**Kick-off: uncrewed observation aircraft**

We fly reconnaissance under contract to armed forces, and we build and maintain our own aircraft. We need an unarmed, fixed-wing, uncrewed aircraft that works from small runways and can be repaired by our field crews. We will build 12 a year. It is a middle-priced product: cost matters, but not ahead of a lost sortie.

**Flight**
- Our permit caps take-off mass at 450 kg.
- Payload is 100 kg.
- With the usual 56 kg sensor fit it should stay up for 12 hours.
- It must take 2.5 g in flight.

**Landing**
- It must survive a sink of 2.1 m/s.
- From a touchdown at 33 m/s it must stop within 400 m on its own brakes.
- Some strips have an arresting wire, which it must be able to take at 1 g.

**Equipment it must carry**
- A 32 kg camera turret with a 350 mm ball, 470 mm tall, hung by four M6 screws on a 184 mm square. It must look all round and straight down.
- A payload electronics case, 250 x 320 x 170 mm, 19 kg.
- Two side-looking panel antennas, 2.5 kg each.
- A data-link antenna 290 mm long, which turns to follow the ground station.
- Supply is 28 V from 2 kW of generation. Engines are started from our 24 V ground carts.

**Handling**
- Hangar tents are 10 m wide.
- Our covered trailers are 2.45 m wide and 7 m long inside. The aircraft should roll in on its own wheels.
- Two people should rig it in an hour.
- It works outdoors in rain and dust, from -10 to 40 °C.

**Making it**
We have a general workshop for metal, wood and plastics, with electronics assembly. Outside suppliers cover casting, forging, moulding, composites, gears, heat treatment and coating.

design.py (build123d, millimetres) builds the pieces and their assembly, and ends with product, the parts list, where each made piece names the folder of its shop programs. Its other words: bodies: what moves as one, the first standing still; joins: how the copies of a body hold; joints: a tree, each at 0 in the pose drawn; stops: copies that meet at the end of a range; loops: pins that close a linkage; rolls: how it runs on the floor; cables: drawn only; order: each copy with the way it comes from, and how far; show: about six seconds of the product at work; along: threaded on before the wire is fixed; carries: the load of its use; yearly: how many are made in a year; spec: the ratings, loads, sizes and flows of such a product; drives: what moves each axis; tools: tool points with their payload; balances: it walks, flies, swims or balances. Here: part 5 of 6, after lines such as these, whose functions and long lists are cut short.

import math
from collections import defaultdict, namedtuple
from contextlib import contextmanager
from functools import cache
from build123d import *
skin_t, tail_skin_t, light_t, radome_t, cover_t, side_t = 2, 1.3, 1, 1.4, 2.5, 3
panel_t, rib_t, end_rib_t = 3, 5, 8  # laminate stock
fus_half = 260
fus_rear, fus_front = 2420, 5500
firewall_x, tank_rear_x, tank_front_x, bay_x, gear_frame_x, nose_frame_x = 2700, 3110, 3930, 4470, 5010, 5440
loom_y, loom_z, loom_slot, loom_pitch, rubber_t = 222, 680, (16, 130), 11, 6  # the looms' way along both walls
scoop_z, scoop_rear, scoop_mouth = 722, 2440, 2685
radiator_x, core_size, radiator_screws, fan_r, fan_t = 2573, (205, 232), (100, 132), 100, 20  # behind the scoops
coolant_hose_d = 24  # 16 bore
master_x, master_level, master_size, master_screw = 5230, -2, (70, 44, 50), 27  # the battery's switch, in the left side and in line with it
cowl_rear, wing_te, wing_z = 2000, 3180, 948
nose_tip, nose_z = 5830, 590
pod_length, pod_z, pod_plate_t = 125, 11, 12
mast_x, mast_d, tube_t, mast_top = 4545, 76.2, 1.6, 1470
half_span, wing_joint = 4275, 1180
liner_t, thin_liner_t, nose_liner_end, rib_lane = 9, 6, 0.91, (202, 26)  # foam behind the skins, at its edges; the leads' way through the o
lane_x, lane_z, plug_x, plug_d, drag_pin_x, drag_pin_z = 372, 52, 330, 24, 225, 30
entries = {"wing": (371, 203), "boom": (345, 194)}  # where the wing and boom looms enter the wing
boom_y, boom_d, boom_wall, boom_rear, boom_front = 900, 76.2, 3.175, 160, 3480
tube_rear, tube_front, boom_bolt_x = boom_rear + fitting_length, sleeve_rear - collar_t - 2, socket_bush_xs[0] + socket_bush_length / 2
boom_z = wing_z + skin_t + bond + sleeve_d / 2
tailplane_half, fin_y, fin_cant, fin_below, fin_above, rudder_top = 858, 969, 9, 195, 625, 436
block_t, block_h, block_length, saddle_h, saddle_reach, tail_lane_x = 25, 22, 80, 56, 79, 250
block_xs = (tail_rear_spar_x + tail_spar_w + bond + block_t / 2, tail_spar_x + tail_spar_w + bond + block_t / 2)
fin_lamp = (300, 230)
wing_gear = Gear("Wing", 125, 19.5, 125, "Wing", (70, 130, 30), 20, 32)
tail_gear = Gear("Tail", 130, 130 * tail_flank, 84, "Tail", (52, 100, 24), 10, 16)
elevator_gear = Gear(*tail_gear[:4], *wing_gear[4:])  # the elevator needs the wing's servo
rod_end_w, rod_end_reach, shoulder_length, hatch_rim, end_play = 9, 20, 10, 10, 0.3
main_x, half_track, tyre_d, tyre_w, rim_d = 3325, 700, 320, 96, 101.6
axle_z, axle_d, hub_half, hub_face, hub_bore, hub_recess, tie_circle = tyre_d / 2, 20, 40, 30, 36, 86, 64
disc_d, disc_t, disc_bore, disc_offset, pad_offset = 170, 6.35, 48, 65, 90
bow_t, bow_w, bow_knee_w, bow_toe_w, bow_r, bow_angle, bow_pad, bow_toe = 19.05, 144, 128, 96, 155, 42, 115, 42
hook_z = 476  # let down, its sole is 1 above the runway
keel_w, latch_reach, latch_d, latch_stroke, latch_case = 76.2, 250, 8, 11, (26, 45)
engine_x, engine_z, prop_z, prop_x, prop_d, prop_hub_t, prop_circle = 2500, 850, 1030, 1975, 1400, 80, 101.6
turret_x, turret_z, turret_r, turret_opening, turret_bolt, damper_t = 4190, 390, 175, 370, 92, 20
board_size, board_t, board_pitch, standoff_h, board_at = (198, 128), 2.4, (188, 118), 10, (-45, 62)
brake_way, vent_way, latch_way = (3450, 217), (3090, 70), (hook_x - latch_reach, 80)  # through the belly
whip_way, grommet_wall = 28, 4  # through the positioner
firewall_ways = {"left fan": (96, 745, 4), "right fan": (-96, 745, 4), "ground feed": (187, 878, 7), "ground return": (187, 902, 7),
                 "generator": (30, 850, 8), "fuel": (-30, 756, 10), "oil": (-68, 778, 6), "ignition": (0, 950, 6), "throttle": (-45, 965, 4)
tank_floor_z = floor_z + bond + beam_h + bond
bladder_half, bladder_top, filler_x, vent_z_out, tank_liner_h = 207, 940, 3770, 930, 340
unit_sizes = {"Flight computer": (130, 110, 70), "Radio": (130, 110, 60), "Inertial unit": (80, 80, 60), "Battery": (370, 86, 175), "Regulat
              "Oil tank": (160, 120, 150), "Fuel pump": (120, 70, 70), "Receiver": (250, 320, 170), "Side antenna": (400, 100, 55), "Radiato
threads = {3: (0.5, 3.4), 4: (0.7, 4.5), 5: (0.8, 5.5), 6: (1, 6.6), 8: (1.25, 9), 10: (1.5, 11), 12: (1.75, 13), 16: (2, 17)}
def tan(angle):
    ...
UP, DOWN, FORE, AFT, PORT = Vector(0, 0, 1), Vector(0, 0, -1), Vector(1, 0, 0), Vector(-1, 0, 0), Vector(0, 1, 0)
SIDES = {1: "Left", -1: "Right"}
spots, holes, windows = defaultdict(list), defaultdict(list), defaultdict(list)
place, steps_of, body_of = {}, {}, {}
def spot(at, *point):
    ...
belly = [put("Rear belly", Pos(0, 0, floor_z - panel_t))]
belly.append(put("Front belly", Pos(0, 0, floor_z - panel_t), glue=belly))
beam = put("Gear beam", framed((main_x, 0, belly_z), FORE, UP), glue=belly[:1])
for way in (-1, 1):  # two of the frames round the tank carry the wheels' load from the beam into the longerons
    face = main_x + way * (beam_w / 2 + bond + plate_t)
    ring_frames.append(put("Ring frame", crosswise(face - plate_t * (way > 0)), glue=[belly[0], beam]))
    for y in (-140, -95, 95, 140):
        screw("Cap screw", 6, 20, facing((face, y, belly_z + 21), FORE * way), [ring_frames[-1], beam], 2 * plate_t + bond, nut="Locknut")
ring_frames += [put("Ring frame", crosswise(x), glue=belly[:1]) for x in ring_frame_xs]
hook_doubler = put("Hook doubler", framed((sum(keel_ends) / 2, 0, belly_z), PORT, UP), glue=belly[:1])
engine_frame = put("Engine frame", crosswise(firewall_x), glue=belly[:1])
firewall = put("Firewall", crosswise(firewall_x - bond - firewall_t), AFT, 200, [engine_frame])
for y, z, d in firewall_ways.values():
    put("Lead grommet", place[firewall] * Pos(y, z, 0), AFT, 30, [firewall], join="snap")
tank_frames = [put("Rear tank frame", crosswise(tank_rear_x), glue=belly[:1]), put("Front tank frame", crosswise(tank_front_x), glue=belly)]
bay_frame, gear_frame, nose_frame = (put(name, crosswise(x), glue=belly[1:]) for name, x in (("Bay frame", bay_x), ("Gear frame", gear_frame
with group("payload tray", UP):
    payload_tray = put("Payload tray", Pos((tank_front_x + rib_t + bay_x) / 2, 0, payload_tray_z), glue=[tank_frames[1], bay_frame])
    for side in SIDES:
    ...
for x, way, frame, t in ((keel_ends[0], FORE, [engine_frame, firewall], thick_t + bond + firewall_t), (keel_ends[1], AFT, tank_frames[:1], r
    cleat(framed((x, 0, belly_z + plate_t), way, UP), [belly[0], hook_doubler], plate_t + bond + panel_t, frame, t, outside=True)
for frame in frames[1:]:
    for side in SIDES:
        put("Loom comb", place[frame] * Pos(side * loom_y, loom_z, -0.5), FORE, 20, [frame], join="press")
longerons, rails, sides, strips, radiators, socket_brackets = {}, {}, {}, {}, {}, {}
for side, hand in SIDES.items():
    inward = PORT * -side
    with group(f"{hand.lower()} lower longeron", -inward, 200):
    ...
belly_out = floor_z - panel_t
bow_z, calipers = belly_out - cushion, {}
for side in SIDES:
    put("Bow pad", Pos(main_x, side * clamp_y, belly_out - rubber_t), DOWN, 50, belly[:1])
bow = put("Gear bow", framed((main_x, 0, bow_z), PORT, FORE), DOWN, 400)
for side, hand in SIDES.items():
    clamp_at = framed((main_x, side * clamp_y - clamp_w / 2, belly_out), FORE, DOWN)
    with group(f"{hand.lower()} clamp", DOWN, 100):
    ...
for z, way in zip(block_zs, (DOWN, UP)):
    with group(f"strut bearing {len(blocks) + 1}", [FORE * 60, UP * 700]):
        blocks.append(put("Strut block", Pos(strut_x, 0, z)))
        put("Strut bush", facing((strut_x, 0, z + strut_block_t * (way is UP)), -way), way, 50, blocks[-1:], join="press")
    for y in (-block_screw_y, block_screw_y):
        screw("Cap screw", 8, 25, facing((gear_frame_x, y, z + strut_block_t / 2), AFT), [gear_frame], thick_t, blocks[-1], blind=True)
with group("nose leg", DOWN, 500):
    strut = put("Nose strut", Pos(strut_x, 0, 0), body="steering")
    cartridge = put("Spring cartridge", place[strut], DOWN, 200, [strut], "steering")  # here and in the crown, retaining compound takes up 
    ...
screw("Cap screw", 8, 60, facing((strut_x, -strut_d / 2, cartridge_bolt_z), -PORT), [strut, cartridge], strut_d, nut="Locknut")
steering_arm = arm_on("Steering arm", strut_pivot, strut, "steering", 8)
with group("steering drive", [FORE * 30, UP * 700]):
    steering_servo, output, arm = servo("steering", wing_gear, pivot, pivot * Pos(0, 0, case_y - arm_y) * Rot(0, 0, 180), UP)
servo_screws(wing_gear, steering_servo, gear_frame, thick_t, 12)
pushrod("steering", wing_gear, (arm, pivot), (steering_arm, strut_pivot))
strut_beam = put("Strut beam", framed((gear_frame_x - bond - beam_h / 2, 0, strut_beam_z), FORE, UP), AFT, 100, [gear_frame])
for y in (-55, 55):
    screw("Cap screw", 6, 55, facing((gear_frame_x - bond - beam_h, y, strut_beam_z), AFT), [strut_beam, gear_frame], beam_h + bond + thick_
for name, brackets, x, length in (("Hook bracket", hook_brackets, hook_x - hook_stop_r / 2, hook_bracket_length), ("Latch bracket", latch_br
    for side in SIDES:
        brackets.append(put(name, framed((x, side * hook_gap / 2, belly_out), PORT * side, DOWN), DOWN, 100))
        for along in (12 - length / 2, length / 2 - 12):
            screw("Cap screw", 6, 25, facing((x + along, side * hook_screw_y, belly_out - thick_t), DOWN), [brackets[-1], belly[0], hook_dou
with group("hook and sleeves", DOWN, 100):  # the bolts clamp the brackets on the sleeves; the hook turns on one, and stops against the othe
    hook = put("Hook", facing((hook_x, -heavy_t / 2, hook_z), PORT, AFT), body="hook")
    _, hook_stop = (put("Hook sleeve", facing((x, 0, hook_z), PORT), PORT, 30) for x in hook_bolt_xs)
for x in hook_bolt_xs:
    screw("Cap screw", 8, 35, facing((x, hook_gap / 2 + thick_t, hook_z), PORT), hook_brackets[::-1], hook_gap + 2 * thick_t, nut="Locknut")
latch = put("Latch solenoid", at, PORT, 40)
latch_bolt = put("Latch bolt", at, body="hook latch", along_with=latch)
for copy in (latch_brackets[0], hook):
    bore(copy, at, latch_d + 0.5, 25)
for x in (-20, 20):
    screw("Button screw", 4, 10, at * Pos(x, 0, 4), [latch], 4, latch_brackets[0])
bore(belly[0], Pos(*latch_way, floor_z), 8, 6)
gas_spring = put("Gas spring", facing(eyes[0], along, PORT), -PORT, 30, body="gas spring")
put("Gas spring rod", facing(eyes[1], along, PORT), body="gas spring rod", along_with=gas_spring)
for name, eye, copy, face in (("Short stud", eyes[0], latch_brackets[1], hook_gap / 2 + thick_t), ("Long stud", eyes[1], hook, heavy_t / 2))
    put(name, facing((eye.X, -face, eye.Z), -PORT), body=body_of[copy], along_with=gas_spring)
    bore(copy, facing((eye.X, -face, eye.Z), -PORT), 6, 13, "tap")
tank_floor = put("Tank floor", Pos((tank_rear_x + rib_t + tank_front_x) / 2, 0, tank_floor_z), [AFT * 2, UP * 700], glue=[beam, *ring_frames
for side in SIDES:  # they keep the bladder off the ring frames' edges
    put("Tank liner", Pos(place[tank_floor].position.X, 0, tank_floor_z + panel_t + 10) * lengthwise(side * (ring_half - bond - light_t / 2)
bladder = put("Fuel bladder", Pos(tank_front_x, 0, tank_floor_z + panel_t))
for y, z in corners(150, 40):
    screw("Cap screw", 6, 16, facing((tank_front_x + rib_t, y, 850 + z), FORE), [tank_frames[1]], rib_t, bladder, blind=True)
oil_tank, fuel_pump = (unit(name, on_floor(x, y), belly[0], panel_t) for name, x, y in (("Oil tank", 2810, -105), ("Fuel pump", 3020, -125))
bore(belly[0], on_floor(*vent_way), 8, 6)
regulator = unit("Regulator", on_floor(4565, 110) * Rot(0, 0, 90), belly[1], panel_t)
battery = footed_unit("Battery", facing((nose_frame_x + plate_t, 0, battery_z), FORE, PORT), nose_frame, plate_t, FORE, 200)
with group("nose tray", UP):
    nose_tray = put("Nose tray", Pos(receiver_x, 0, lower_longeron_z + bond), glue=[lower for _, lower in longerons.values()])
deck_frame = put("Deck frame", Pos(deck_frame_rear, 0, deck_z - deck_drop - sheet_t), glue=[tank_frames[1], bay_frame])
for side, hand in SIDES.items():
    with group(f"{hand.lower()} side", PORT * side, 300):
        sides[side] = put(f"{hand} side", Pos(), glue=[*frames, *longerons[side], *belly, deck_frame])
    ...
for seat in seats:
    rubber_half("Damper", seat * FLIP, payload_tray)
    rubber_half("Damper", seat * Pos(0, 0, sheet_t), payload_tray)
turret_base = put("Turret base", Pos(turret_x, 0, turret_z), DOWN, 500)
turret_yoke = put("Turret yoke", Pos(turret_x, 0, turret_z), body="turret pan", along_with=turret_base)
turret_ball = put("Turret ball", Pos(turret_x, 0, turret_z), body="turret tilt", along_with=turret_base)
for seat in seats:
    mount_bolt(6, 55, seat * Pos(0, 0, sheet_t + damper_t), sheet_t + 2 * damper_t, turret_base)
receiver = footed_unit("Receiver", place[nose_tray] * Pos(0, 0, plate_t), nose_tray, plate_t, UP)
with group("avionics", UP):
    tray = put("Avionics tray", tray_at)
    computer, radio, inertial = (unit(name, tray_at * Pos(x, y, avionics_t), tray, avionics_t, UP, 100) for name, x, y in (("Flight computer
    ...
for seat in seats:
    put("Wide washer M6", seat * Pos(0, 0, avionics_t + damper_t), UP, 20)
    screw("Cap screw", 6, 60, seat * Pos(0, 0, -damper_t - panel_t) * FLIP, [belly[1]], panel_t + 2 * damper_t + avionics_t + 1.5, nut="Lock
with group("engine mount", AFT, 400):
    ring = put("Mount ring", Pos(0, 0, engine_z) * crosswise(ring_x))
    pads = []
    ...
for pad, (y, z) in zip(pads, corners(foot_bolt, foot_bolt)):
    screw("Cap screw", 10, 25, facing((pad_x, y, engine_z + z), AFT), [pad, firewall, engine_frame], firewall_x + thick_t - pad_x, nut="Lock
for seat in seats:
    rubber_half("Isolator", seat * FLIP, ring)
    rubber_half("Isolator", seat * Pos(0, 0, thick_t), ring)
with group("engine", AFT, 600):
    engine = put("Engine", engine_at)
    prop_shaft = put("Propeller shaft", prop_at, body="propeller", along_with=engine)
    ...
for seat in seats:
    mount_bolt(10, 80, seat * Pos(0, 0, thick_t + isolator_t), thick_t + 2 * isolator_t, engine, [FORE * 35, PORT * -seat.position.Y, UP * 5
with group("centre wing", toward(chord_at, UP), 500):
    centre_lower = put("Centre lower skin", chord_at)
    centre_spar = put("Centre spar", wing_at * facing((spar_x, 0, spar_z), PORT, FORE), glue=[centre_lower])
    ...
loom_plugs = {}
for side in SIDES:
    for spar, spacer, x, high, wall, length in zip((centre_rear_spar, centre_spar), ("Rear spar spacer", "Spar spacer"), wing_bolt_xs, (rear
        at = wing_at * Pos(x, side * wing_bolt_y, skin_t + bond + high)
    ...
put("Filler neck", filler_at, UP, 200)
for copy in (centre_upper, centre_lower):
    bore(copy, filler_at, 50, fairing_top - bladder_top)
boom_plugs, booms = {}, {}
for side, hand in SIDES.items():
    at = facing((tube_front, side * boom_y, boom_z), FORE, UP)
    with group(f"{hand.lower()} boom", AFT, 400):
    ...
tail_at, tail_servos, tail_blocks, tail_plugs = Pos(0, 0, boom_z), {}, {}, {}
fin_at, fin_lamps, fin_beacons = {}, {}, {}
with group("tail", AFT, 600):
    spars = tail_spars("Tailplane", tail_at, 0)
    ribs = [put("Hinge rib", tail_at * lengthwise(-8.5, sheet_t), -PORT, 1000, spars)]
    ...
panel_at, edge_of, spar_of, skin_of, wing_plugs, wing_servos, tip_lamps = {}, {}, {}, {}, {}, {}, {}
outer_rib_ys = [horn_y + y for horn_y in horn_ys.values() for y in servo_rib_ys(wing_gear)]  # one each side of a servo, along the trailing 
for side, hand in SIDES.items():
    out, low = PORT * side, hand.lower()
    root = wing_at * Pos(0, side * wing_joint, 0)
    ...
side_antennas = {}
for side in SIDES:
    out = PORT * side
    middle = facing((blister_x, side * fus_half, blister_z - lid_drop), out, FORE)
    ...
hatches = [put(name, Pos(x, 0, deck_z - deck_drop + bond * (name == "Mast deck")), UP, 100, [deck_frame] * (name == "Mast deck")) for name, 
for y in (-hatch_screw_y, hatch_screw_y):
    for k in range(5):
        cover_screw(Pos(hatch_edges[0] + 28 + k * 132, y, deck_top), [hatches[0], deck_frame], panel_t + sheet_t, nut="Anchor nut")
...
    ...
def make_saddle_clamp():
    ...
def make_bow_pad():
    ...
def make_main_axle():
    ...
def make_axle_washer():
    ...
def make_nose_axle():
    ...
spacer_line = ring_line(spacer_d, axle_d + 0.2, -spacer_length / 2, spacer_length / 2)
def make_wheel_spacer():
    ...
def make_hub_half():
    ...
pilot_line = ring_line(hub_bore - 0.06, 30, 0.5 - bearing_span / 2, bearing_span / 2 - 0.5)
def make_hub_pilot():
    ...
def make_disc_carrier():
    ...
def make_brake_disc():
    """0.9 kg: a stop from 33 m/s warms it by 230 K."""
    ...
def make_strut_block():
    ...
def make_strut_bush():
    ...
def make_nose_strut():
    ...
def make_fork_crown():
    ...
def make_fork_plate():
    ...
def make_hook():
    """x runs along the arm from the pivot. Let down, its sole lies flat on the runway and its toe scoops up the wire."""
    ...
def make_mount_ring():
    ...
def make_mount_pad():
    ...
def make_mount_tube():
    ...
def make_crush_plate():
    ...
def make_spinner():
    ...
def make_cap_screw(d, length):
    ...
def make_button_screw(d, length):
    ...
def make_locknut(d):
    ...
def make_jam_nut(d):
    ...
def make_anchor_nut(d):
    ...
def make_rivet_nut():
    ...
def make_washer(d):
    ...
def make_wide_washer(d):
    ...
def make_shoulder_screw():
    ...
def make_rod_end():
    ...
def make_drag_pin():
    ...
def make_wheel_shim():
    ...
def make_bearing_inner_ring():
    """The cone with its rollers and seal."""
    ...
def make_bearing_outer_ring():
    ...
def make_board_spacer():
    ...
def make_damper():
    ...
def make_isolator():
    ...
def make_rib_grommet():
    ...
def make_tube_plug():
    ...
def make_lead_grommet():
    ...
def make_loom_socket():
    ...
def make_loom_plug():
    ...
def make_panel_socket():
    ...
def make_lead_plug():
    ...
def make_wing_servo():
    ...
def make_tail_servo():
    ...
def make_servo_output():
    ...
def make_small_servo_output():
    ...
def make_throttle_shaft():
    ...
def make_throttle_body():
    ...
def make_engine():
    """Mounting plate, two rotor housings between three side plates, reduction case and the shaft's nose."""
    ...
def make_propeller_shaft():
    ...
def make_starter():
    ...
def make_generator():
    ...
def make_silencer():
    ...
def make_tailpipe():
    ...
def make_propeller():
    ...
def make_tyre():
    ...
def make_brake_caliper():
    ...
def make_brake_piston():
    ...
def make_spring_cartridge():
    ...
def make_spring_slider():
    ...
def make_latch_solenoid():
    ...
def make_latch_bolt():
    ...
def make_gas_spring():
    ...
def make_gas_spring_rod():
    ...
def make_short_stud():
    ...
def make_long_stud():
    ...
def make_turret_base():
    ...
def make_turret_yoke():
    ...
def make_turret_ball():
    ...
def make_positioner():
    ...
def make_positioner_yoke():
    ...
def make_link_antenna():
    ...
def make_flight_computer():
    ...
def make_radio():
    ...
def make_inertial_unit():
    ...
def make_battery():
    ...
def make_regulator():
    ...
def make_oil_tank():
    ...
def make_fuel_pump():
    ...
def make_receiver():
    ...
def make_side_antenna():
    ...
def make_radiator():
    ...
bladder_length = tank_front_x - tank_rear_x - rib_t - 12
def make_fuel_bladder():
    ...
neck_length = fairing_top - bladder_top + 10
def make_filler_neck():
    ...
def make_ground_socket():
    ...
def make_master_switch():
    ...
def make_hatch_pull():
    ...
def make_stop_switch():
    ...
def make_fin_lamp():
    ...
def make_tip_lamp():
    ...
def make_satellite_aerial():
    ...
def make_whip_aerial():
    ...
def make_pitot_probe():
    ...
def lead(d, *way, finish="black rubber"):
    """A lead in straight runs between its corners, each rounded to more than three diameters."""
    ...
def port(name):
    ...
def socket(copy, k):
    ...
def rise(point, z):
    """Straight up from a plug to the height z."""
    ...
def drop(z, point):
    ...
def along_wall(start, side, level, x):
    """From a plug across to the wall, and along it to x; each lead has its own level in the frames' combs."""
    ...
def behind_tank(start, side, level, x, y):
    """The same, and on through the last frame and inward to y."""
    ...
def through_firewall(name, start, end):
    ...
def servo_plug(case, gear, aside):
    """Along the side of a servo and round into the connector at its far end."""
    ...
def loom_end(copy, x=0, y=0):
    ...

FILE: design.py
# Supply: generator 2 kW and regulator give 28 V, limited to 60 A; the 24 V battery floats on the same bus behind its 50 A breaker and the master switch.
# Each reaches the power board on four 4 mm2 cores, two a pole, in a keyed plug with four 50 A contacts; the generator's three phases are 5 mm2. Each bundle is drawn as one lead
# Every branch has its blade fuse there and a keyed plug with 28 V, return and the RS-485 pair.
#   Drive rail, 28 V, 34 A peak, through relays K1 and K3 side by side. Each servo has its driver and encoder inside:
#     left wing, right wing   10 A each   root plug, wing loom, joint plug: flap servo 4 A, aileron servo 4 A
#     left boom, right boom   3 A each    root plug, boom loom, boom plug, fin plug: rudder servo 2 A
#     elevator                5 A         cores of its own in the left boom loom, tailplane plug: elevator servo 4 A
#     steering 5 A; throttle 3 A; left brake, right brake 2 A each; positioner 2 A; hook latch 2 A: a lead each
#   Engine rail, 28 V, 5 A, through relays K2 and K4 side by side: ignition with the engine's speed and heat sensors 5 A; fuel pump with its pressure sensor 5 A
#   Plain rail, 28 V, 14 A: left fan, right fan 3 A each; turret 10 A; receiver 5 A; computer 3 A; radio 5 A; inertial unit 2 A;
#     left lamps, right lamps 1 A each, on cores of their own in the wing and boom looms
# The relays carry the rails at rest. The stop button's two poles each pull in one of each pair, which cuts ignition, fuel and all drives of the airframe:
# no single open or shorted fuse, lead, pole or coil cuts them in flight.
# The geared starter, 24 V 150 A, is fed from a ground cart by its own socket and 16 mm2 leads.
# The computer is the bus master, and reads pitot, fuel level and oil level itself. Turret and positioner pass their leads through their own slip rings.
cables = []
RED, WHITE, COAX, HOSE = "#8c2018 rubber", "#d8d8d0 rubber", "#9a7040 rubber", "#20406c rubber"
lead(8, *behind_tank(socket(regulator, 1), 1, -1, 2900, firewall_ways["generator"][0]), *through_firewall("generator", 2900, engine_x + 95), finish=RED)
lead(8, *rise(socket(regulator, 0), 640), *drop(640, port("generator")), finish=RED)
way, post = along_wall(port("battery"), 1, master_level, master_x - master_size[0] / 2), socket(battery, 0)
lead(8, *way, finish=RED)
lead(8, way[-1] + FORE * master_size[0], *((fus_front + 40, y, way[-1].Z) for y in (loom_y, 0)), *drop(way[-1].Z, post + FORE * 30), post, finish=RED)
lead(4, *rise(port("stop"), 870), spot(place[stop_switch], 0, 0, -30))
for name, copy, k, z in (("computer", computer, 4, 790), ("radio", radio, 0, 780), ("inertial", inertial, 0, 650)):
    lead(5, *rise(port(name), z), *drop(z, socket(copy, k)))
lead(5, *rise(socket(computer, 3), 805), *drop(805, socket(radio, 1)), finish=WHITE)
turret_plug = lambda y: Vector(turret_x + math.sqrt(150 ** 2 - y ** 2), y, 620)
lead(6, *rise(port("turret"), 620), (port("turret").X - 30, 0, 620), turret_plug(0))
lead(5, *rise(socket(radio, 2), 820), (4560, -68, 820), (4560, -68, 620), turret_plug(-68), finish=COAX)
lead(5, *rise(port("receiver"), 835), *drop(835, socket(receiver, 0)))
lead(4, *rise(port("positioner"), 900), (mast_x + 8, 8, 900), (mast_x + 8, 8, mast_top - 70))
lead(5, *rise(socket(radio, 3), 880), (mast_x + 8, -8, 880), (mast_x + 8, -8, mast_top - 70), finish=COAX)
lead(3, *rise(socket(radio, 4), 860), *((mast_x - r, 0, z) for r, z in ((8, 860), (8, 1250), (whip_way, 1350), (whip_way, 1532), (160, 1532), (160, 1628), (0, 1628))), place[whip].position, finish=COAX)
for k, aerial in enumerate(aerials):
    lead(4, *rise(socket(inertial, k + 1), 985 - 20 * k), *drop(985 - 20 * k, place[aerial].position), finish=COAX)
lead(6, *along_wall(socket(computer, 2), -1, -2, fus_front + 40), (5640, -205, 610), (5740, 0, nose_z), spot(place[probe], 0, 0, -14), finish=WHITE)  # twin bore: pitot and static
steering_plug = spot(place[steering_servo], 0, 0, wing_gear.case[1] + 6)
lead(5, *along_wall(port("steering"), 1, -3, steering_plug.X + 4), (steering_plug.X + 4, loom_y, 592), *drop(592, steering_plug))

# Engine bay
tank_rear = tank_front_x - bladder_length
lead(3, *along_wall(socket(computer, 0), -1, 5, tank_rear + 70), (tank_rear + 70, -bladder_half, loom_z + 55), finish=WHITE)
lead(3, *behind_tank(socket(computer, 1), -1, 4, socket(oil_tank, 1).X, socket(oil_tank, 1).Y), socket(oil_tank, 1), finish=WHITE)
lead(5, *behind_tank(port("pump"), -1, -3, socket(fuel_pump, 2).X, socket(fuel_pump, 2).Y), socket(fuel_pump, 2))
lead(6, *behind_tank(port("ignition"), -1, 0, 2940, 0), *through_firewall("ignition", 2940, engine_x))
throttle_plug = spot(place[throttle_servo], 0, 0, tail_gear.case[1] + 6)
lead(4, *behind_tank(port("throttle"), -1, 1, 2920, -45), *through_firewall("throttle", 2920, 2650), (2600, -45, throttle_plug.Z), (2500, -95, throttle_plug.Z), throttle_plug + Vector(0, -22, 0), throttle_plug)
lead(10, (tank_rear, socket(fuel_pump, 1).Y, 707), *drop(707, socket(fuel_pump, 1)), finish=HOSE)
lead(10, *rise(socket(fuel_pump, 0), firewall_ways["fuel"][1]), *through_firewall("fuel", socket(fuel_pump, 0).X, engine_x), finish=HOSE)
loop_x, loop_z, vent_y = tank_front_x - 37, 1035, vent_way[1]  # the tank's vent: from its top, up through a loop, and aft and overboard
lead(6, *rise(Vector(loop_x, -vent_y, bladder_top), loop_z), *drop(loop_z, Vector(loop_x, vent_y, bladder_top + 4)), (tank_rear + 18, vent_y, bladder_top + 4), (tank_rear - 7, vent_y, vent_z_out),
     *drop(vent_z_out, Vector(*vent_way, belly_out - 10)), finish=HOSE)
lead(4, *behind_tank(port("hook"), 1, -5, *latch_way), (*latch_way, hook_z), spot(place[latch], 0, 0, latch_case[1]))
for k, name, level in ((1, "ground feed", 4), (-1, "ground return", 5)):  # these levels are free behind the wing's plugs
    start, end, z = spot(place[ground_socket], 12 * k, 16, -16), spot(place[starter], 26, 8 * k, 44), loom_z + loom_pitch * level
    lead(7, start, (start.X, loom_y, z), (tank_rear_x - 50, loom_y, z), *through_firewall(name, 2780, end.X + 90), end + FORE * 30, end, finish=RED if k > 0 else "black rubber")
lead(6, *rise(socket(oil_tank, 0), 703), (socket(oil_tank, 0).X, -55, 703), *through_firewall("oil", 2750, engine_x), finish=HOSE)

for side, hand in SIDES.items():
    low = hand.lower()
    hose_x, core_y = engine_x - 30, side * (fus_half - side_t - unit_sizes["Radiator"][2])
    lead(coolant_hose_d, (hose_x, side * 98, scoop_z + 124), (hose_x, core_y, scoop_z + 124), finish=HOSE)
    lead(coolant_hose_d, *rise(Vector(hose_x, side * 30, engine_z - 123), scoop_z - 124), (hose_x, core_y, scoop_z - 124), finish=HOSE)
    fan = spot(place[radiators[side]], 0, 0, unit_sizes["Radiator"][2] + fan_t)
    lead(4, *behind_tank(port(f"{low} fan"), side, side, 2910, firewall_ways[f"{low} fan"][0]), *through_firewall(f"{low} fan", 2910, radiator_x), fan - PORT * side * 25, fan)
    plug = place[side_antennas[side]].position
    lead(5, *rise(socket(receiver, 1 + (side > 0)), 815), (gear_frame_x + 90, side * 150, 815), (plug.X, side * 150, 815), (plug.X, side * 150, plug.Z), plug + PORT * side * 5, finish=COAX)

    # Brake: down through the belly and along the front edge of the bow
    knee = half_track - pad_offset - (bow_z - axle_z - bow_pad) / tan(bow_angle)
    way = along_wall(port(f"{low} brake"), side, -4, brake_way[0] + 60)
    lead(4, *way, (brake_way[0], side * brake_way[1], way[-1].Z), (brake_way[0], side * brake_way[1], belly_out - 16), (main_x + bow_w / 2 + 2, side * (knee + 35), bow_z - 48),
         (main_x + bow_toe_w / 2 + 8, side * (half_track - pad_offset - 35), axle_z + bow_pad + 12), (main_x + 100, side * (half_track - pad_offset - 30), axle_z + 60), (main_x + 100, side * (half_track - pad_offset - 30), axle_z + 21))

    # To the root plugs; from there over the tank's edge and up into the centre wing, to the wing joint and to the boom socket
    back = lambda name, y=0, z=0: spot(place[loom_plugs[name, side][0]], 0, 0, -10) + Vector(0, side * y, z)
    feeds = [(f"{low} wing", 7, 3, 45, back("wing")), (f"{low} boom", 4, 2, 70, back("boom", 3)), (f"{low} lamps", 3, 5 if side > 0 else -2, 90, back("boom", -3, 2)), *[("elevator", 4, 4, 110, back("boom", -2, -3))] * (side > 0)]
    for name, d, level, ahead, end in feeds:
        lead(d, *along_wall(port(name), side, level, end.X + ahead), end + FORE * ahead, end)
    lead(2, back("boom", 0, -5), back("boom", 0, -5) + FORE * 12, back("wing", 0, 5) + FORE * 12, back("wing", 0, 5))  # on to the tip lamp
    for name, d, over, z, ends in (("wing", 7, 934, lane_z + 5, [(boom_y + 80, lane_x + 1), (wing_joint - 80, plug_x)]), ("boom", 5, 942, lane_z - 7, [(boom_y - 200, entries["boom"][0]), (boom_y - 100, lane_x - 3)])):
        start, (x, y) = spot(place[loom_plugs[name, side][1]], 0, 0, 28), entries[name]
        way = [start, (tank_front_x - 15, side * y, start.Z), (tank_front_x - 60, side * y, over), *rise(Vector(wing_te + x, side * y, over), wing_z + z), *((wing_te + x, side * y, wing_z + z) for y, x in ends)]
        lead(d, *way, *([loom_end(wing_sockets[side])] if name == "wing" else [(wing_te + lane_x - 3, side * boom_y, boom_z), loom_end(boom_sockets[side])]))

    # Outer wing, along the rear spar
    lane = lambda y, x, z: spot(edge_of[side], rib_lane[0] + x, side * y, rib_lane[1] + z)
    start = lambda x, z: [*(loom_end(wing_plugs[side]) + Vector(1.5 * x, side * y, z) for y in (0, 40)), lane(400, x, z)]
    lead(4, *start(0, -4), *servo_plug(wing_servos[f"{low} flap"], wing_gear, -48))
    lead(4, *start(-3, 2), lane(outer_rib_ys[2] + 10, -3, 2), *servo_plug(wing_servos[f"{low} aileron"], wing_gear, -48))
    tip = place[tip_lamps[side]]
    lead(2, *start(3, 4), lane(outer_rib_ys[3] + 20, 3, 4), spot(tip, 15, 0, -pod_length - 60), spot(tip, 15, 0, -pod_length + 30), spot(tip, 0, 0, -40), tip.position)

    # Boom: past the bolts to the sockets in the tail fitting
    for way in sorted({side, -1}):
        plug, y = loom_end(boom_plugs[side]) + PORT * way * 3, side * boom_y + way * 10
        lead(5 if way == side else 4, plug, plug + AFT * 8, (boom_bolt_x + 8, y, boom_z), *((x, y, boom_z + 12) for x in (boom_bolt_x - 100, block_xs[1] - 12)), (tail_lane_x, y, boom_z),
             spot(place[tail_plugs[side, way][0]], 0, 0, -10))

    # Fin and tailplane
    in_fin = lambda x, up, out=0: spot(fin_at[side], x, -side * up, out)
    plug_end = lambda way: spot(place[tail_plugs[side, way][1]], 0, 0, 28)
    to_fin = lambda x, out: [plug_end(side) + FORE * x, plug_end(side) + Vector(x, side * 14, 0), in_fin(tail_lane_x + x, 70, out), in_fin(tail_lane_x + x, 100, out)]
    lead(4, *to_fin(0, -3), *servo_plug(tail_servos[f"{low} rudder"], tail_gear, 36))
    lead(2, *to_fin(3.5, 3), in_fin(268, fin_lamp[1] - 40, 10), in_fin(268, fin_lamp[1], 20), in_fin(fin_lamp[0], fin_lamp[1], 20), place[fin_lamps[side]].position)
    lead(2, *to_fin(-3.5, 3), in_fin(tail_lane_x, 300, 5), in_fin(tail_lane_x, rudder_top - 20), place[fin_beacons[side]].position)
    if side > 0:
        turn, *rest = servo_plug(tail_servos["elevator"], elevator_gear, 36)
        lead(4, plug_end(-1), (tail_lane_x, turn.Y, boom_z), *rest)


def copies(piece, shape):
    return [at * shape for at in spots[piece]]


if __name__ == "__main__":
    assembly = Compound(children=[
        *copies("Rear belly", make_rear_belly()),  # Rear belly
        *copies("Front belly", make_front_belly()),  # Front belly
        *copies("Gear beam", make_gear_beam()),  # Gear beam
        *copies("Ring frame", make_ring_frame()),  # Ring frame
        *copies("Cap screw M6x20", make_cap_screw(6, 20)),  # Cap screw M6x20
        *copies("Locknut M6", make_locknut(6)),  # Locknut M6
        *copies("Hook doubler", make_hook_doubler()),  # Hook doubler
        *copies("Engine frame", make_engine_frame()),  # Engine frame
        *copies("Firewall", make_firewall()),  # Firewall
        *copies("Lead grommet", make_lead_grommet()),  # Lead grommet
        *copies("Rear tank frame", make_rear_tank_frame()),  # Rear tank frame
        *copies("Front tank frame", make_front_tank_frame()),  # Front tank frame
        *copies("Bay frame", make_bay_frame()),  # Bay frame
        *copies("Gear frame", make_gear_frame()),  # Gear frame
        *copies("Nose frame", make_nose_frame()),  # Nose frame
        *copies("Payload tray", make_payload_tray()),  # Payload tray
        *copies("Tray bearer", make_tray_bearer()),  # Tray bearer
        *copies("Rivet nut M6", make_rivet_nut()),  # Rivet nut M6
        *copies("Cleat", make_cleat()),  # Cleat
        *copies("Loom comb", make_loom_comb()),  # Loom comb
        *copies("Lower longeron", make_lower_longeron()),  # Lower longeron
        *copies("Wing post", make_wing_post()),  # Wing post
        *copies("Cap screw M8x20", make_cap_screw(8, 20)),  # Cap screw M8x20
        *copies("Left upper longeron", make_left_upper_longeron()),  # Left upper longeron
        *copies("Hump rail", make_hump_rail()),  # Hump rail
        *copies("Cap screw M6x16", make_cap_screw(6, 16)),  # Cap screw M6x16
        *copies("Right upper longeron", make_right_upper_longeron()),  # Right upper longeron
        *copies("Bow pad", make_bow_pad()),  # Bow pad
        *copies("Gear bow", make_gear_bow()),  # Gear bow
        *copies("Saddle clamp", make_saddle_clamp()),  # Saddle clamp
        *copies("Anchor nut M10", make_anchor_nut(10)),  # Anchor nut M10
        *copies("Cap screw M10x65", make_cap_screw(10, 65)),  # Cap screw M10x65
        *copies("Main axle", make_main_axle()),  # Main axle
        *copies("Axle washer", make_axle_washer()),  # Axle washer
        *copies("Locknut M16", make_locknut(16)),  # Locknut M16
        *copies("Hub half", make_hub_half()),  # Hub half
        *copies("Bearing outer ring", make_bearing_outer_ring()),  # Bearing outer ring
        *copies("Bearing inner ring", make_bearing_inner_ring()),  # Bearing inner ring
        *copies("Tyre", make_tyre()),  # Tyre
        *copies("Hub pilot", make_hub_pilot()),  # Hub pilot
        *copies("Wheel shim", make_wheel_shim()),  # Wheel shim
        *copies("Wheel spacer", make_wheel_spacer()),  # Wheel spacer
        *copies("Disc carrier", make_disc_carrier()),  # Disc carrier
        *copies("Brake disc", make_brake_disc()),  # Brake disc
        *copies("Cap screw M6x110", make_cap_screw(6, 110)),  # Cap screw M6x110
        *copies("Brake caliper", make_brake_caliper()),  # Brake caliper
        *copies("Brake piston", make_brake_piston()),  # Brake piston
        *copies("Cap screw M6x30", make_cap_screw(6, 30)),  # Cap screw M6x30
        *copies("Strut block", make_strut_block()),  # Strut block
        *copies("Strut bush", make_strut_bush()),  # Strut bush
        *copies("Cap screw M8x25", make_cap_screw(8, 25)),  # Cap screw M8x25
        *copies("Nose strut", make_nose_strut()),  # Nose strut
        *copies("Spring cartridge", make_spring_cartridge()),  # Spring cartridge
        *copies("Spring slider", make_spring_slider()),  # Spring slider
        *copies("Fork crown", make_fork_crown()),  # Fork crown
        *copies("Cap screw M8x70", make_cap_screw(8, 70)),  # Cap screw M8x70
        *copies("Locknut M8", make_locknut(8)),  # Locknut M8
        *copies("Fork plate", make_fork_plate()),  # Fork plate
        *copies("Cap screw M6x70", make_cap_screw(6, 70)),  # Cap screw M6x70
        *copies("Nose axle", make_nose_axle()),  # Nose axle
        *copies("Cap screw M10x25", make_cap_screw(10, 25)),  # Cap screw M10x25
        *copies("Cap screw M8x60", make_cap_screw(8, 60)),  # Cap screw M8x60
        *copies("Steering arm", make_steering_arm()),  # Steering arm
        *copies("Wide washer M8", make_wide_washer(8)),  # Wide washer M8
        *copies("Cap screw M8x16", make_cap_screw(8, 16)),  # Cap screw M8x16
        *copies("Wing servo", make_wing_servo()),  # Wing servo
        *copies("Servo output", make_servo_output()),  # Servo output
        *copies("Servo arm", make_servo_arm()),  # Servo arm
        *copies("Wide washer M5", make_wide_washer(5)),  # Wide washer M5
        *copies("Cap screw M5x10", make_cap_screw(5, 10)),  # Cap screw M5x10
        *copies("Button screw M4x12", make_button_screw(4, 12)),  # Button screw M4x12
        *copies("Wing pushrod", make_wing_pushrod()),  # Wing pushrod
        *copies("Rod end", make_rod_end()),  # Rod end
        *copies("Shoulder screw", make_shoulder_screw()),  # Shoulder screw
        *copies("Jam nut M5", make_jam_nut(5)),  # Jam nut M5

        *copies("Strut beam", make_strut_beam()),  # Strut beam
        *copies("Cap screw M6x55", make_cap_screw(6, 55)),  # Cap screw M6x55
        *copies("Hook bracket", make_hook_bracket()),  # Hook bracket
        *copies("Cap screw M6x25", make_cap_screw(6, 25)),  # Cap screw M6x25
        *copies("Latch bracket", make_latch_bracket()),  # Latch bracket
        *copies("Hook", make_hook()),  # Hook
        *copies("Hook sleeve", make_hook_sleeve()),  # Hook sleeve
        *copies("Cap screw M8x35", make_cap_screw(8, 35)),  # Cap screw M8x35
        *copies("Latch solenoid", make_latch_solenoid()),  # Latch solenoid
        *copies("Latch bolt", make_latch_bolt()),  # Latch bolt
        *copies("Button screw M4x10", make_button_screw(4, 10)),  # Button screw M4x10
        *copies("Gas spring", make_gas_spring()),  # Gas spring
        *copies("Gas spring rod", make_gas_spring_rod()),  # Gas spring rod
        *copies("Short stud", make_short_stud()),  # Short stud
        *copies("Long stud", make_long_stud()),  # Long stud
        *copies("Tank floor", make_tank_floor()),  # Tank floor
        *copies("Tank liner", make_tank_liner()),  # Tank liner
        *copies("Fuel bladder", make_fuel_bladder()),  # Fuel bladder
        *copies("Oil tank", make_oil_tank()),  # Oil tank
        *copies("Button screw M5x12", make_button_screw(5, 12)),  # Button screw M5x12
        *copies("Fuel pump", make_fuel_pump()),  # Fuel pump
        *copies("Regulator", make_regulator()),  # Regulator
        *copies("Battery", make_battery()),  # Battery
        *copies("Anchor nut M6", make_anchor_nut(6)),  # Anchor nut M6
        *copies("Nose tray", make_nose_tray()),  # Nose tray
        *copies("Deck frame", make_deck_frame()),  # Deck frame
        *copies("Left side", make_left_side()),  # Left side
        *copies("Cowling strip", make_cowling_strip()),  # Cowling strip
        *copies("Nose strip", make_nose_strip()),  # Nose strip
        *copies("Radiator", make_radiator()),  # Radiator
        *copies("Vent frame", make_vent_frame()),  # Vent frame
        *copies("Vent grille", make_vent_grille()),  # Vent grille
        *copies("Anchor nut M4", make_anchor_nut(4)),  # Anchor nut M4
        *copies("Socket bracket", make_socket_bracket()),  # Socket bracket
        *copies("Stop switch", make_stop_switch()),  # Stop switch
        *copies("Ground socket", make_ground_socket()),  # Ground socket
        *copies("Master switch", make_master_switch()),  # Master switch
        *copies("Right side", make_right_side()),  # Right side
        *copies("Nose plate", make_nose_plate()),  # Nose plate
        *copies("Damper", make_damper()),  # Damper
        *copies("Turret base", make_turret_base()),  # Turret base
        *copies("Turret yoke", make_turret_yoke()),  # Turret yoke
        *copies("Turret ball", make_turret_ball()),  # Turret ball
        *copies("Wide washer M6", make_wide_washer(6)),  # Wide washer M6
        *copies("Receiver", make_receiver()),  # Receiver
        *copies("Avionics tray", make_avionics_tray()),  # Avionics tray
        *copies("Flight computer", make_flight_computer()),  # Flight computer
        *copies("Radio", make_radio()),  # Radio
        *copies("Inertial unit", make_inertial_unit()),  # Inertial unit
        *copies("Board spacer", make_board_spacer()),  # Board spacer
        *copies("Button screw M3x6", make_button_screw(3, 6)),  # Button screw M3x6
        *copies("Power board", make_power_board()),  # Power board
        *copies("Cap screw M6x60", make_cap_screw(6, 60)),  # Cap screw M6x60
        *copies("Mount ring", make_mount_ring()),  # Mount ring
        *copies("Mount tube", make_mount_tube()),  # Mount tube
        *copies("Mount pad", make_mount_pad()),  # Mount pad
        *copies("Locknut M10", make_locknut(10)),  # Locknut M10
        *copies("Isolator", make_isolator()),  # Isolator
        *copies("Engine", make_engine()),  # Engine
        *copies("Propeller shaft", make_propeller_shaft()),  # Propeller shaft
        *copies("Generator", make_generator()),  # Generator
        *copies("Starter", make_starter()),  # Starter
        *copies("Silencer", make_silencer()),  # Silencer
        *copies("Throttle body", make_throttle_body()),  # Throttle body
        *copies("Throttle shaft", make_throttle_shaft()),  # Throttle shaft
        *copies("Tail servo", make_tail_servo()),  # Tail servo
        *copies("Small servo output", make_small_servo_output()),  # Small servo output
        *copies("Throttle shelf", make_throttle_shelf()),  # Throttle shelf
        *copies("Cap screw M6x12", make_cap_screw(6, 12)),  # Cap screw M6x12
        *copies("Tail pushrod", make_tail_pushrod()),  # Tail pushrod
        *copies("Wide washer M10", make_wide_washer(10)),  # Wide washer M10
        *copies("Cap screw M10x80", make_cap_screw(10, 80)),  # Cap screw M10x80
        *copies("Centre lower skin", make_centre_lower_skin()),  # Centre lower skin
        *copies("Centre spar", make_centre_spar()),  # Centre spar
        *copies("Centre rear spar", make_centre_rear_spar()),  # Centre rear spar
        *copies("Root rib", make_root_rib()),  # Root rib
        *copies("Washer M10", make_washer(10)),  # Washer M10
        *copies("Cap screw M10x70", make_cap_screw(10, 70)),  # Cap screw M10x70
        *copies("Washer M8", make_washer(8)),  # Washer M8
        *copies("Centre rib", make_centre_rib()),  # Centre rib
        *copies("Nose rib", make_nose_rib()),  # Nose rib
        *copies("Boom sleeve", make_boom_sleeve()),  # Boom sleeve
        *copies("Socket cheek", make_socket_cheek()),  # Socket cheek
        *copies("Socket plate", make_socket_plate()),  # Socket plate
        *copies("Rib grommet", make_rib_grommet()),  # Rib grommet
        *copies("Anchor nut M8", make_anchor_nut(8)),  # Anchor nut M8
        *copies("Spar plate", make_spar_plate()),  # Spar plate
        *copies("Socket cap", make_socket_cap()),  # Socket cap
        *copies("Loom socket", make_loom_socket()),  # Loom socket
        *copies("Socket bush", make_socket_bush()),  # Socket bush
        *copies("Joint rib", make_joint_rib()),  # Joint rib
        *copies("Centre spar cap", make_centre_spar_cap()),  # Centre spar cap
        *copies("Centre liner", make_centre_liner()),  # Centre liner
        *copies("Centre nose liner", make_centre_nose_liner()),  # Centre nose liner
        *copies("Centre end liner", make_centre_end_liner()),  # Centre end liner
        *copies("Centre upper skin", make_centre_upper_skin()),  # Centre upper skin
        *copies("Rear spar spacer", make_rear_spar_spacer()),  # Rear spar spacer
        *copies("Cap screw M8x65", make_cap_screw(8, 65)),  # Cap screw M8x65
        *copies("Spar spacer", make_spar_spacer()),  # Spar spacer
        *copies("Cap screw M8x120", make_cap_screw(8, 120)),  # Cap screw M8x120
        *copies("Panel socket", make_panel_socket()),  # Panel socket
        *copies("Lead plug", make_lead_plug()),  # Lead plug
        *copies("Filler neck", make_filler_neck()),  # Filler neck
        *copies("Boom", make_boom()),  # Boom
        *copies("Boom spigot", make_boom_spigot()),  # Boom spigot
        *copies("Boom cap", make_boom_cap()),  # Boom cap
        *copies("Loom plug", make_loom_plug()),  # Loom plug
        *copies("Cap screw M8x100", make_cap_screw(8, 100)),  # Cap screw M8x100
        *copies("Tailplane spar", make_tailplane_spar()),  # Tailplane spar
        *copies("Tailplane rear spar", make_tailplane_rear_spar()),  # Tailplane rear spar
        *copies("Hinge rib", make_hinge_rib()),  # Hinge rib
        *copies("Hinge bush", make_hinge_bush()),  # Hinge bush
        *copies("Tail rib", make_tail_rib()),  # Tail rib
        *copies("Hatch bearer", make_hatch_bearer()),  # Hatch bearer
        *copies("Tailplane saddle", make_tailplane_saddle()),  # Tailplane saddle
        *copies("Cap screw M5x35", make_cap_screw(5, 35)),  # Cap screw M5x35
        *copies("Locknut M5", make_locknut(5)),  # Locknut M5
        *copies("Tailplane end rib", make_tailplane_end_rib()),  # Tailplane end rib
        *copies("Tailplane lower skin", make_tailplane_lower_skin()),  # Tailplane lower skin
        *copies("Tailplane upper skin", make_tailplane_upper_skin()),  # Tailplane upper skin
        *copies("Elevator skin", make_elevator_skin()),  # Elevator skin
        *copies("Tail horn", make_tail_horn()),  # Tail horn
        *copies("Tail surface rib", make_tail_surface_rib()),  # Tail surface rib
        *copies("Elevator tube", make_elevator_tube()),  # Elevator tube
        *copies("Wing servo hatch", make_wing_servo_hatch()),  # Wing servo hatch
        *copies("Tail fitting", make_tail_fitting()),  # Tail fitting
        *copies("Tail cone", make_tail_cone()),  # Tail cone
        *copies("Boom spacer", make_boom_spacer()),  # Boom spacer
        *copies("Fin spar", make_fin_spar()),  # Fin spar
        *copies("Fin rear spar", make_fin_rear_spar()),  # Fin rear spar
        *copies("Fin rib", make_fin_rib()),  # Fin rib
        *copies("Fin cap", make_fin_cap()),  # Fin cap
        *copies("Fin saddle", make_fin_saddle()),  # Fin saddle
        *copies("Left fin inner skin", make_left_fin_inner_skin()),  # Left fin inner skin
        *copies("Left fin outer skin", make_left_fin_outer_skin()),  # Left fin outer skin
        *copies("Rudder skin", make_rudder_skin()),  # Rudder skin
        *copies("Rudder tube", make_rudder_tube()),  # Rudder tube
        *copies("Tube plug", make_tube_plug()),  # Tube plug
        *copies("Tail servo hatch", make_tail_servo_hatch()),  # Tail servo hatch
        *copies("Fin lamp", make_fin_lamp()),  # Fin lamp
        *copies("Cap screw M8x130", make_cap_screw(8, 130)),  # Cap screw M8x130
        *copies("Right fin inner skin", make_right_fin_inner_skin()),  # Right fin inner skin
        *copies("Right fin outer skin", make_right_fin_outer_skin()),  # Right fin outer skin
        *copies("Left wing lower skin", make_left_wing_lower_skin()),  # Left wing lower skin
        *copies("Left wing spar", make_left_wing_spar()),  # Left wing spar
        *copies("Spar tongue", make_spar_tongue()),  # Spar tongue
        *copies("Tongue shim", make_tongue_shim()),  # Tongue shim
        *copies("Drag pin", make_drag_pin()),  # Drag pin
        *copies("Wing nose rib 1", make_wing_nose_rib_1()),  # Wing nose rib 1
        *copies("Wing nose rib 2", make_wing_nose_rib_2()),  # Wing nose rib 2
        *copies("Wing nose rib 3", make_wing_nose_rib_3()),  # Wing nose rib 3
        *copies("Wing nose rib 4", make_wing_nose_rib_4()),  # Wing nose rib 4
        *copies("Wing rear spar", make_wing_rear_spar()),  # Wing rear spar
        *copies("Wing rib 1", make_wing_rib_1()),  # Wing rib 1
        *copies("Wing rib 2", make_wing_rib_2()),  # Wing rib 2
        *copies("Wing rib 3", make_wing_rib_3()),  # Wing rib 3
        *copies("Wing rib 4", make_wing_rib_4()),  # Wing rib 4
        *copies("Root floor liner", make_root_floor_liner()),  # Root floor liner
        *copies("Outer floor liner", make_outer_floor_liner()),  # Outer floor liner
        *copies("Left spar cap", make_left_spar_cap()),  # Left spar cap
        *copies("Left wing liner", make_left_wing_liner()),  # Left wing liner
        *copies("Left nose liner", make_left_nose_liner()),  # Left nose liner
        *copies("Left wing upper skin", make_left_wing_upper_skin()),  # Left wing upper skin
        *copies("Tip plate", make_tip_plate()),  # Tip plate
        *copies("Tip fairing", make_tip_fairing()),  # Tip fairing
        *copies("Button screw M4x8", make_button_screw(4, 8)),  # Button screw M4x8
        *copies("Tip lamp", make_tip_lamp()),  # Tip lamp
        *copies("Flap tube", make_flap_tube()),  # Flap tube
        *copies("Wing horn", make_wing_horn()),  # Wing horn
        *copies("Wing surface rib", make_wing_surface_rib()),  # Wing surface rib
        *copies("Hinge bracket", make_hinge_bracket()),  # Hinge bracket
        *copies("Flap skin", make_flap_skin()),  # Flap skin
        *copies("Hinge nut plate", make_hinge_nut_plate()),  # Hinge nut plate
        *copies("Button screw M4x16", make_button_screw(4, 16)),  # Button screw M4x16
        *copies("Aileron tube", make_aileron_tube()),  # Aileron tube
        *copies("Aileron skin", make_aileron_skin()),  # Aileron skin
        *copies("Wing pin", make_wing_pin()),  # Wing pin
        *copies("Wide washer M12", make_wide_washer(12)),  # Wide washer M12
        *copies("Locknut M12", make_locknut(12)),  # Locknut M12
        *copies("Right wing lower skin", make_right_wing_lower_skin()),  # Right wing lower skin
        *copies("Right wing spar", make_right_wing_spar()),  # Right wing spar
        *copies("Right spar cap", make_right_spar_cap()),  # Right spar cap
        *copies("Right wing liner", make_right_wing_liner()),  # Right wing liner
        *copies("Right nose liner", make_right_nose_liner()),  # Right nose liner
        *copies("Right wing upper skin", make_right_wing_upper_skin()),  # Right wing upper skin
        *copies("Side antenna", make_side_antenna()),  # Side antenna
        *copies("Blister", make_blister()),  # Blister
        *copies("Blister lid", make_blister_lid()),  # Blister lid
        *copies("Scoop", make_scoop()),  # Scoop
        *copies("Payload hatch", make_payload_hatch()),  # Payload hatch
        *copies("Mast deck", make_mast_deck()),  # Mast deck
        *copies("Nose hatch", make_nose_hatch()),  # Nose hatch
        *copies("Hatch pull", make_hatch_pull()),  # Hatch pull
        *copies("Satellite aerial", make_satellite_aerial()),  # Satellite aerial
        *copies("Mast", make_mast()),  # Mast
        *copies("Positioner", make_positioner()),  # Positioner
        *copies("Positioner yoke", make_positioner_yoke()),  # Positioner yoke
        *copies("Link antenna", make_link_antenna()),  # Link antenna
        *copies("Radome funnel", make_radome_funnel()),  # Radome funnel
        *copies("Mast foot", make_mast_foot()),  # Mast foot
        *copies("Radome band", make_radome_band()),  # Radome band
        *copies("Radome dome", make_radome_dome()),  # Radome dome
        *copies("Plastic screw M4x8", make_button_screw(4, 8)),  # Plastic screw M4x8
        *copies("Whip aerial", make_whip_aerial()),  # Whip aerial
        *copies("Nose cap", make_nose_cap()),  # Nose cap
        *copies("Pitot probe", make_pitot_probe()),  # Pitot probe
        *copies("Lower cowling", make_lower_cowling()),  # Lower cowling
        *copies("Cowling bulge", make_cowling_bulge()),  # Cowling bulge
        *copies("Tailpipe", make_tailpipe()),  # Tailpipe
        *copies("Exhaust shield", make_exhaust_shield()),  # Exhaust shield
        *copies("Engine hump", make_engine_hump()),  # Engine hump
        *copies("Propeller", make_propeller()),  # Propeller
        *copies("Crush plate", make_crush_plate()),  # Crush plate
        *copies("Spinner", make_spinner()),  # Spinner
    ])

crush_tubes = ("Spar spacer", "Rear spar spacer", "Boom spacer", "Hook sleeve")
GREY, BARE, RESIN = "#a6acb1 paint", "anodised aluminium", "#6e5a3a plastic"
stuff = [  # material, finish, pieces
    ("PC", GREY, ["Left side", "Right side", "Payload hatch", "Mast deck", "Nose hatch", "Nose cap", "Scoop", "Blister", "Blister lid", "Radome funnel", "Radome dome", "Tip fairing", "Tail cone", "Vent frame",
                  *(name for name in spots if name.endswith("skin"))]),
    ("PC", "#d8d8d0 plastic", ["Radome band", "Tank liner"]),
    ("foam", "#d9cf9c plastic", [name for name in spots if name.endswith("liner") and name != "Tank liner"]),  # rigid structural PVC foam
    ("spruce", "spruce", [name for name in spots if name.endswith("spar cap")]),
    ("PPSU", "#a6acb1 plastic", ["Engine hump", "Lower cowling"]),
    ("phenolic laminate", GREY, ["Rear belly", "Front belly", "Tip plate", "Fin cap", "Wing surface rib", "Tail surface rib", "Joint rib"]),
    ("phenolic laminate", RESIN, ["Rear tank frame", "Front tank frame", "Bay frame", "Tank floor", "Centre rib", "Nose rib", "Tail rib", "Socket cap", "Boom cap", *(name for name in spots if name.startswith(("Wing rib", "Wing nose rib")))]),
    ("aluminium 6061-T6", GREY, ["Boom sleeve", "Tail fitting", "Mast", "Mast foot", "Hook bracket", "Latch bracket", "Saddle clamp", "Fork crown", "Hub half", "Hinge rib", "Tailplane end rib", "Fin rib", "Wing horn", "Tail horn",
                                 "Socket cheek", "Socket plate", "Wing servo hatch", "Tail servo hatch"]),
    ("aluminium 6061-T6", BARE, ["Engine frame", "Gear frame", "Deck frame", "Cowling strip", "Nose strip", "Strut block", "Disc carrier", "Hub pilot", "Wheel spacer", "Throttle shelf", "Crush plate",
                                 "Ring frame", "Nose frame", "Nose tray", "Root rib", "Hinge nut plate", "Tailplane saddle", "Fin saddle", "Boom spigot", "Socket bush",
                                 *(name for name in cut_list if name not in (*from_end, *crush_tubes, "Hook bracket", "Latch bracket", "Mount tube", "Centre spar", "Socket plate"))]),
    ("aluminium 5052-H32", GREY, ["Hinge bracket", "Spinner"]),
    ("aluminium 5052-H32", BARE, ["Payload tray", "Avionics tray", "Nose plate"]),
    ("aluminium 5052-H32", "#6b6660 paint", ["Vent grille"]),
    ("aluminium 7075-T6", BARE, ["Centre spar", "Left wing spar", "Right wing spar", "Spar tongue", "Tongue shim", "Servo arm", "Steering arm", "Nose strut"]),
    ("aluminium 7075-T6", GREY, ["Gear bow", "Fork plate"]),
    ("structural steel S355", GREY, ["Mount ring", "Mount pad", "Mount tube"]),
    ("wear steel 450 HB", GREY, ["Hook"]),
    ("rubber NR", "black rubber", ["Bow pad", "Loom comb"]),
    ("alloy steel 42CrMo4", "zinc steel", ["Wing pin", "Main axle", "Nose axle", *crush_tubes]),
    ("stainless steel 304", "stainless steel", ["Firewall", "Exhaust shield", "Axle washer"]),
    ("stainless steel 420", "stainless steel", ["Brake disc"]),
    ("phosphor bronze", "bronze", ["Strut bush"]),
    ("acetal (POM)", "#a6acb1 plastic", ["Hinge bush"]),
    ("resin", GREY, ["Cowling bulge"]),
    ("FR4", "green plastic", ["Power board"]),
]
pieces = {name: {"folder": name.lower().replace(" ", "_"), "material": material, "finish": finish} for material, finish, names in stuff for name in names}


def thread(d, start, end, male=False):
    return {"male": male, "d": d, "pitch": threads[d][0] if d in threads else 1.5, "from": start, "to": end}


def bought(name, what, grams, finish, material="aluminium 6061-T6", *more):
    tapped = [thread(hole.d, hole.at, hole.at + hole.way * hole.depth) for hole in holes[name] if hole.kind in ("tap", "blind")]
    pieces[name] = {"bought": what, "grams": grams, "finish": finish, "material": material, "threads": [*tapped, *more]}


STEEL, BLACK = "stainless steel 304", "black anodised aluminium"
for name in spots:
    kind, _, size = name.rpartition(" ")
    if standard := {"Cap screw": "ISO4762", "Button screw": "ISO7380", "Locknut": "ISO7040", "Jam nut": "ISO4035", "Washer": "ISO7089"}.get(kind):
        pieces[name] = {"bought": f"{standard} {size}", "finish": "stainless steel" if kind == "Button screw" else "zinc steel"}
    elif kind == "Anchor nut":
        bought(name, f"bonded self-locking anchor nut {size}", round(int(size[1:]) ** 2 / 8), "stainless steel", STEEL, thread(d := int(size[1:]), (0, 0, 0), (0, 0, d + 1)))
    elif kind == "Wide washer":
        bought(name, f"wide washer ISO 7093 {size}", round(int(size[1:]) ** 3 / 80), "stainless steel", STEEL)
for name, grams in (("Bearing inner ring", 65), ("Bearing outer ring", 33)):
    bought(name, "sealed taper roller bearing 32004, 20 x 42 x 15, static rating 27 kN", grams, "steel", "bearing steel 100Cr6")
bought("Wheel shim", "shim ring DIN 988 20 x 28, from a set of 0.1 to 1.2 thick", 1.2, "steel", "spring steel")
bought("Rivet nut M6", "blind rivet nut M6 with flat flange, for a 9 hole", 5, "stainless steel", STEEL, thread(6, (0, 0, 1), (0, 0, -14)))
bought("Plastic screw M4x8", "polyamide button head screw M4 x 8", 0.2, "#a6acb1 plastic", "PA6", thread(4, (0, 0, 0), (0, 0, -8), True))
bought("Boom", "high-modulus carbon fibre tube 76.2 x 3.2, E 205 GPa, cut to length", 3440, GREY, "carbon fibre")
pieces["Drag pin"] = {"bought": "ISO2338 12x40"}
bought("Shoulder screw", "shoulder screw ISO 7379 6 x 10, M5, class 12.9", 6, "blackened steel", "alloy steel 42CrMo4", thread(5, (0, 0, 0), (0, 0, -9.5), True))
bought("Rod end", "rod end, 6 bore, M6 male, with jam nut", 16, "stainless steel", STEEL, thread(6, (rod_end_reach, 0, 0), (rod_end_reach + 12, 0, 0), True))
bought("Board spacer", "hexagon spacer M3 x 10, tapped through", 2, "brass", "brass C360", thread(3, (0, 0, 0), (0, 0, standoff_h)))
bought("Damper", "half of a two-piece rubber mount 25 x 20, on a bonded steel tube for M6", 14, "black rubber", "rubber CR")
bought("Isolator", "half of a two-piece engine mount 46 x 25, on a bonded steel tube for M10", 60, "black rubber", "silicone")
bought("Lead grommet", "silicone grommet, 10 bore, for an 18 hole", 2, "black rubber", "silicone")
bought("Rib grommet", "silicone grommet, 23 bore, for a 28 hole in 8 plate", 4, "black rubber", "silicone")
bought("Tube plug", "plastic plug for a 12.7 tube", 1, "#30343a plastic", "ASA")
bought("Loom socket", "keyed circular connector, socket, 8 ways, 13 A", 25, BLACK)
bought("Loom plug", "keyed circular connector, plug, 8 ways, 13 A", 25, BLACK)
bought("Panel socket", "keyed circular panel socket, M16 coupling, 8 ways, 10 A", 14, "nickel", "brass C360", thread(16, (0, 0, 2.5), (0, 0, 10.5), True))
bought("Lead plug", "keyed circular plug with M16 coupling nut, 8 ways, 10 A", 18, BLACK, "aluminium 6061-T6", thread(16, (0, 0, 3), (0, 0, 11)))
for name, grams in (("Spring cartridge", 450), ("Spring slider", 550)):
    bought(name, "air and oil suspension cartridge with keyed slider, 38 x 85 stroke, 400 to 4000 N, damped both ways", grams, "chrome", "alloy steel 42CrMo4")
for name, grams in (("Latch solenoid", 140), ("Latch bolt", 20)):
    bought(name, "spring-return solenoid bolt 28 V 1 A with RS-485 driver, 40 N, 11 stroke", grams, "zinc steel", STEEL)
for name, grams, *more in (("Gas spring", 50), ("Gas spring rod", 30), *((name, 10, thread(6, (0, 0, 0), (0, 0, -6), True)) for name in ("Short stud", "Long stud"))):
    bought(name, "damped gas spring 15 x 6, 150 N, with M6 studs", grams, "blackened steel", "alloy steel 42CrMo4", *more)
for case, output, what, grams in (("Wing servo", "Servo output", "brushless rotary servo 28 V 4 A, 20 N m, 300:1 steel gears, absolute encoder, RS-485", 720),
                                  ("Tail servo", "Small servo output", "brushless rotary servo 28 V 2 A, 10 N m, 300:1 steel gears, absolute encoder, RS-485", 350)):
    bought(case, what, grams, BLACK)
    bought(output, what, 25, "stainless steel", STEEL)
for name, grams, *look in (("Engine", 41000, "cast aluminium"), ("Propeller shaft", 2500, "zinc steel", "alloy steel 42CrMo4")):
    bought(name, "liquid-cooled twin-rotor engine 55 kW with 2.3:1 reduction, damper, thrust bearing, ignition, injection, water and oil pumps and header tank", grams, *look)
for name, grams in (("Throttle body", 600), ("Throttle shaft", 50)):
    bought(name, "throttle body with idle and full stops, position sensor and air filter", grams, "cast aluminium")
bought("Generator", "permanent-magnet generator 2 kW", 3800, BLACK)
bought("Starter", "geared starter 24 V 1 kW with overrunning clutch, 40 N m at the engine's shaft", 1600, BLACK)
bought("Ground socket", "ground power socket 24 V 150 A with cap", 150, "#30343a plastic", "PA6")
bought("Master switch", "two-pole battery master switch 48 V 100 A, with detented knob", 220, "#30343a plastic", "PA6")
bought("Silencer", "exhaust silencer and pipe in an air-cooled jacket", 3000, "stainless steel", STEEL)
bought("Tailpipe", "slit stainless tailpipe for a 36 pipe, with band clamp", 120, "stainless steel", STEEL)
bought("Propeller", "three-blade wooden pusher propeller 1400, hub for the Rotax 912 flange", 4200, "walnut", "beech")
bought("Radiator", "coolant radiator with fan 28 V 40 W", 2200, "#3c3a38 paint")
bought("Oil tank", "oil tank 2.5 l with level switch", 700, "aluminium")
bought("Fuel pump", "fuel pump 28 V 60 W with filter, valve and pressure sensor", 900, BLACK)
bought("Fuel bladder", "fuel bladder 118 l with nut plate, pick-up tube, level probe and vent valve", 5500, "#2b2b2b plastic", "PA6", thread(48, (x := filler_x - tank_front_x, 0, (z := bladder_top - tank_floor_z - panel_t) - 12), (x, 0, z + 6)))
bought("Filler neck", "deck fuel filler with sealed flange and cap, M48 x 1.5", 260, "aluminium", "aluminium 6061-T6", thread(48, (0, 0, 22 - neck_length), (0, 0, -neck_length), True))
bought("Tyre", "aircraft tyre 320 x 96 on a 4 inch rim, with tube and side valve", 1500, "black rubber", "rubber")
for name, grams in (("Brake caliper", 640), ("Brake piston", 6)):
    bought(name, "floating disc brake caliper with screw servo 28 V 1 A, 1500 N", grams, BLACK)
for name, grams in (("Turret base", 8000), ("Turret yoke", 9000), ("Turret ball", 15000)):
    bought(name, "stabilised day and thermal camera turret 28 V 150 W with pan and tilt motors, encoders and slip ring", grams, GREY)
for name, grams in (("Positioner", 900), ("Positioner yoke", 150)):
    bought(name, "antenna pan motor 28 V 10 W with encoder and rotary joint", grams, BLACK)
bought("Link antenna", "directional data link antenna", 550, "#d8d8d0 plastic")
bought("Flight computer", "flight computer 28 V 25 W with air-data sensors", 1500, BLACK)
bought("Radio", "data link radio 28 V 60 W", 1600, BLACK)
bought("Inertial unit", "inertial and satellite navigation unit with magnetometer, 28 V 8 W", 700, "#c8641e paint")
bought("Battery", "sealed lead-acid standby battery 24 V 17 Ah with 50 A breaker", 12000, "#30343a plastic", "ABS")
bought("Regulator", "generator regulator 28 V, limited to 60 A, with battery charger", 1800, BLACK)
bought("Receiver", "payload electronics unit 28 V 60 W", 19000, "#4c5548 paint")
bought("Side antenna", "passive panel antenna", 2500, "#d8d8d0 plastic", "ABS")
bought("Hatch pull", "bonded hatch pull", 15, "#30343a plastic", "ASA")
bought("Stop switch", "latching two-pole engine stop button 28 V 5 A", 60, "#c0281e plastic", "ABS")
bought("Fin lamp", "LED position lamp 28 V 1 W", 20, "#f2f2ee plastic", "PC")

bought("Tip lamp", "LED navigation lamp 28 V 2 W", 35, "#2c4a44 plastic", "PC")
bought("Satellite aerial", "satellite navigation antenna", 120, "#eeeeea plastic", "PC")
bought("Whip aerial", "stub antenna", 30, GREY, "PC")
bought("Pitot probe", "pitot-static probe, M8", 60, "stainless steel", STEEL, thread(8, (0, 0, 0), (0, 0, -14), True))
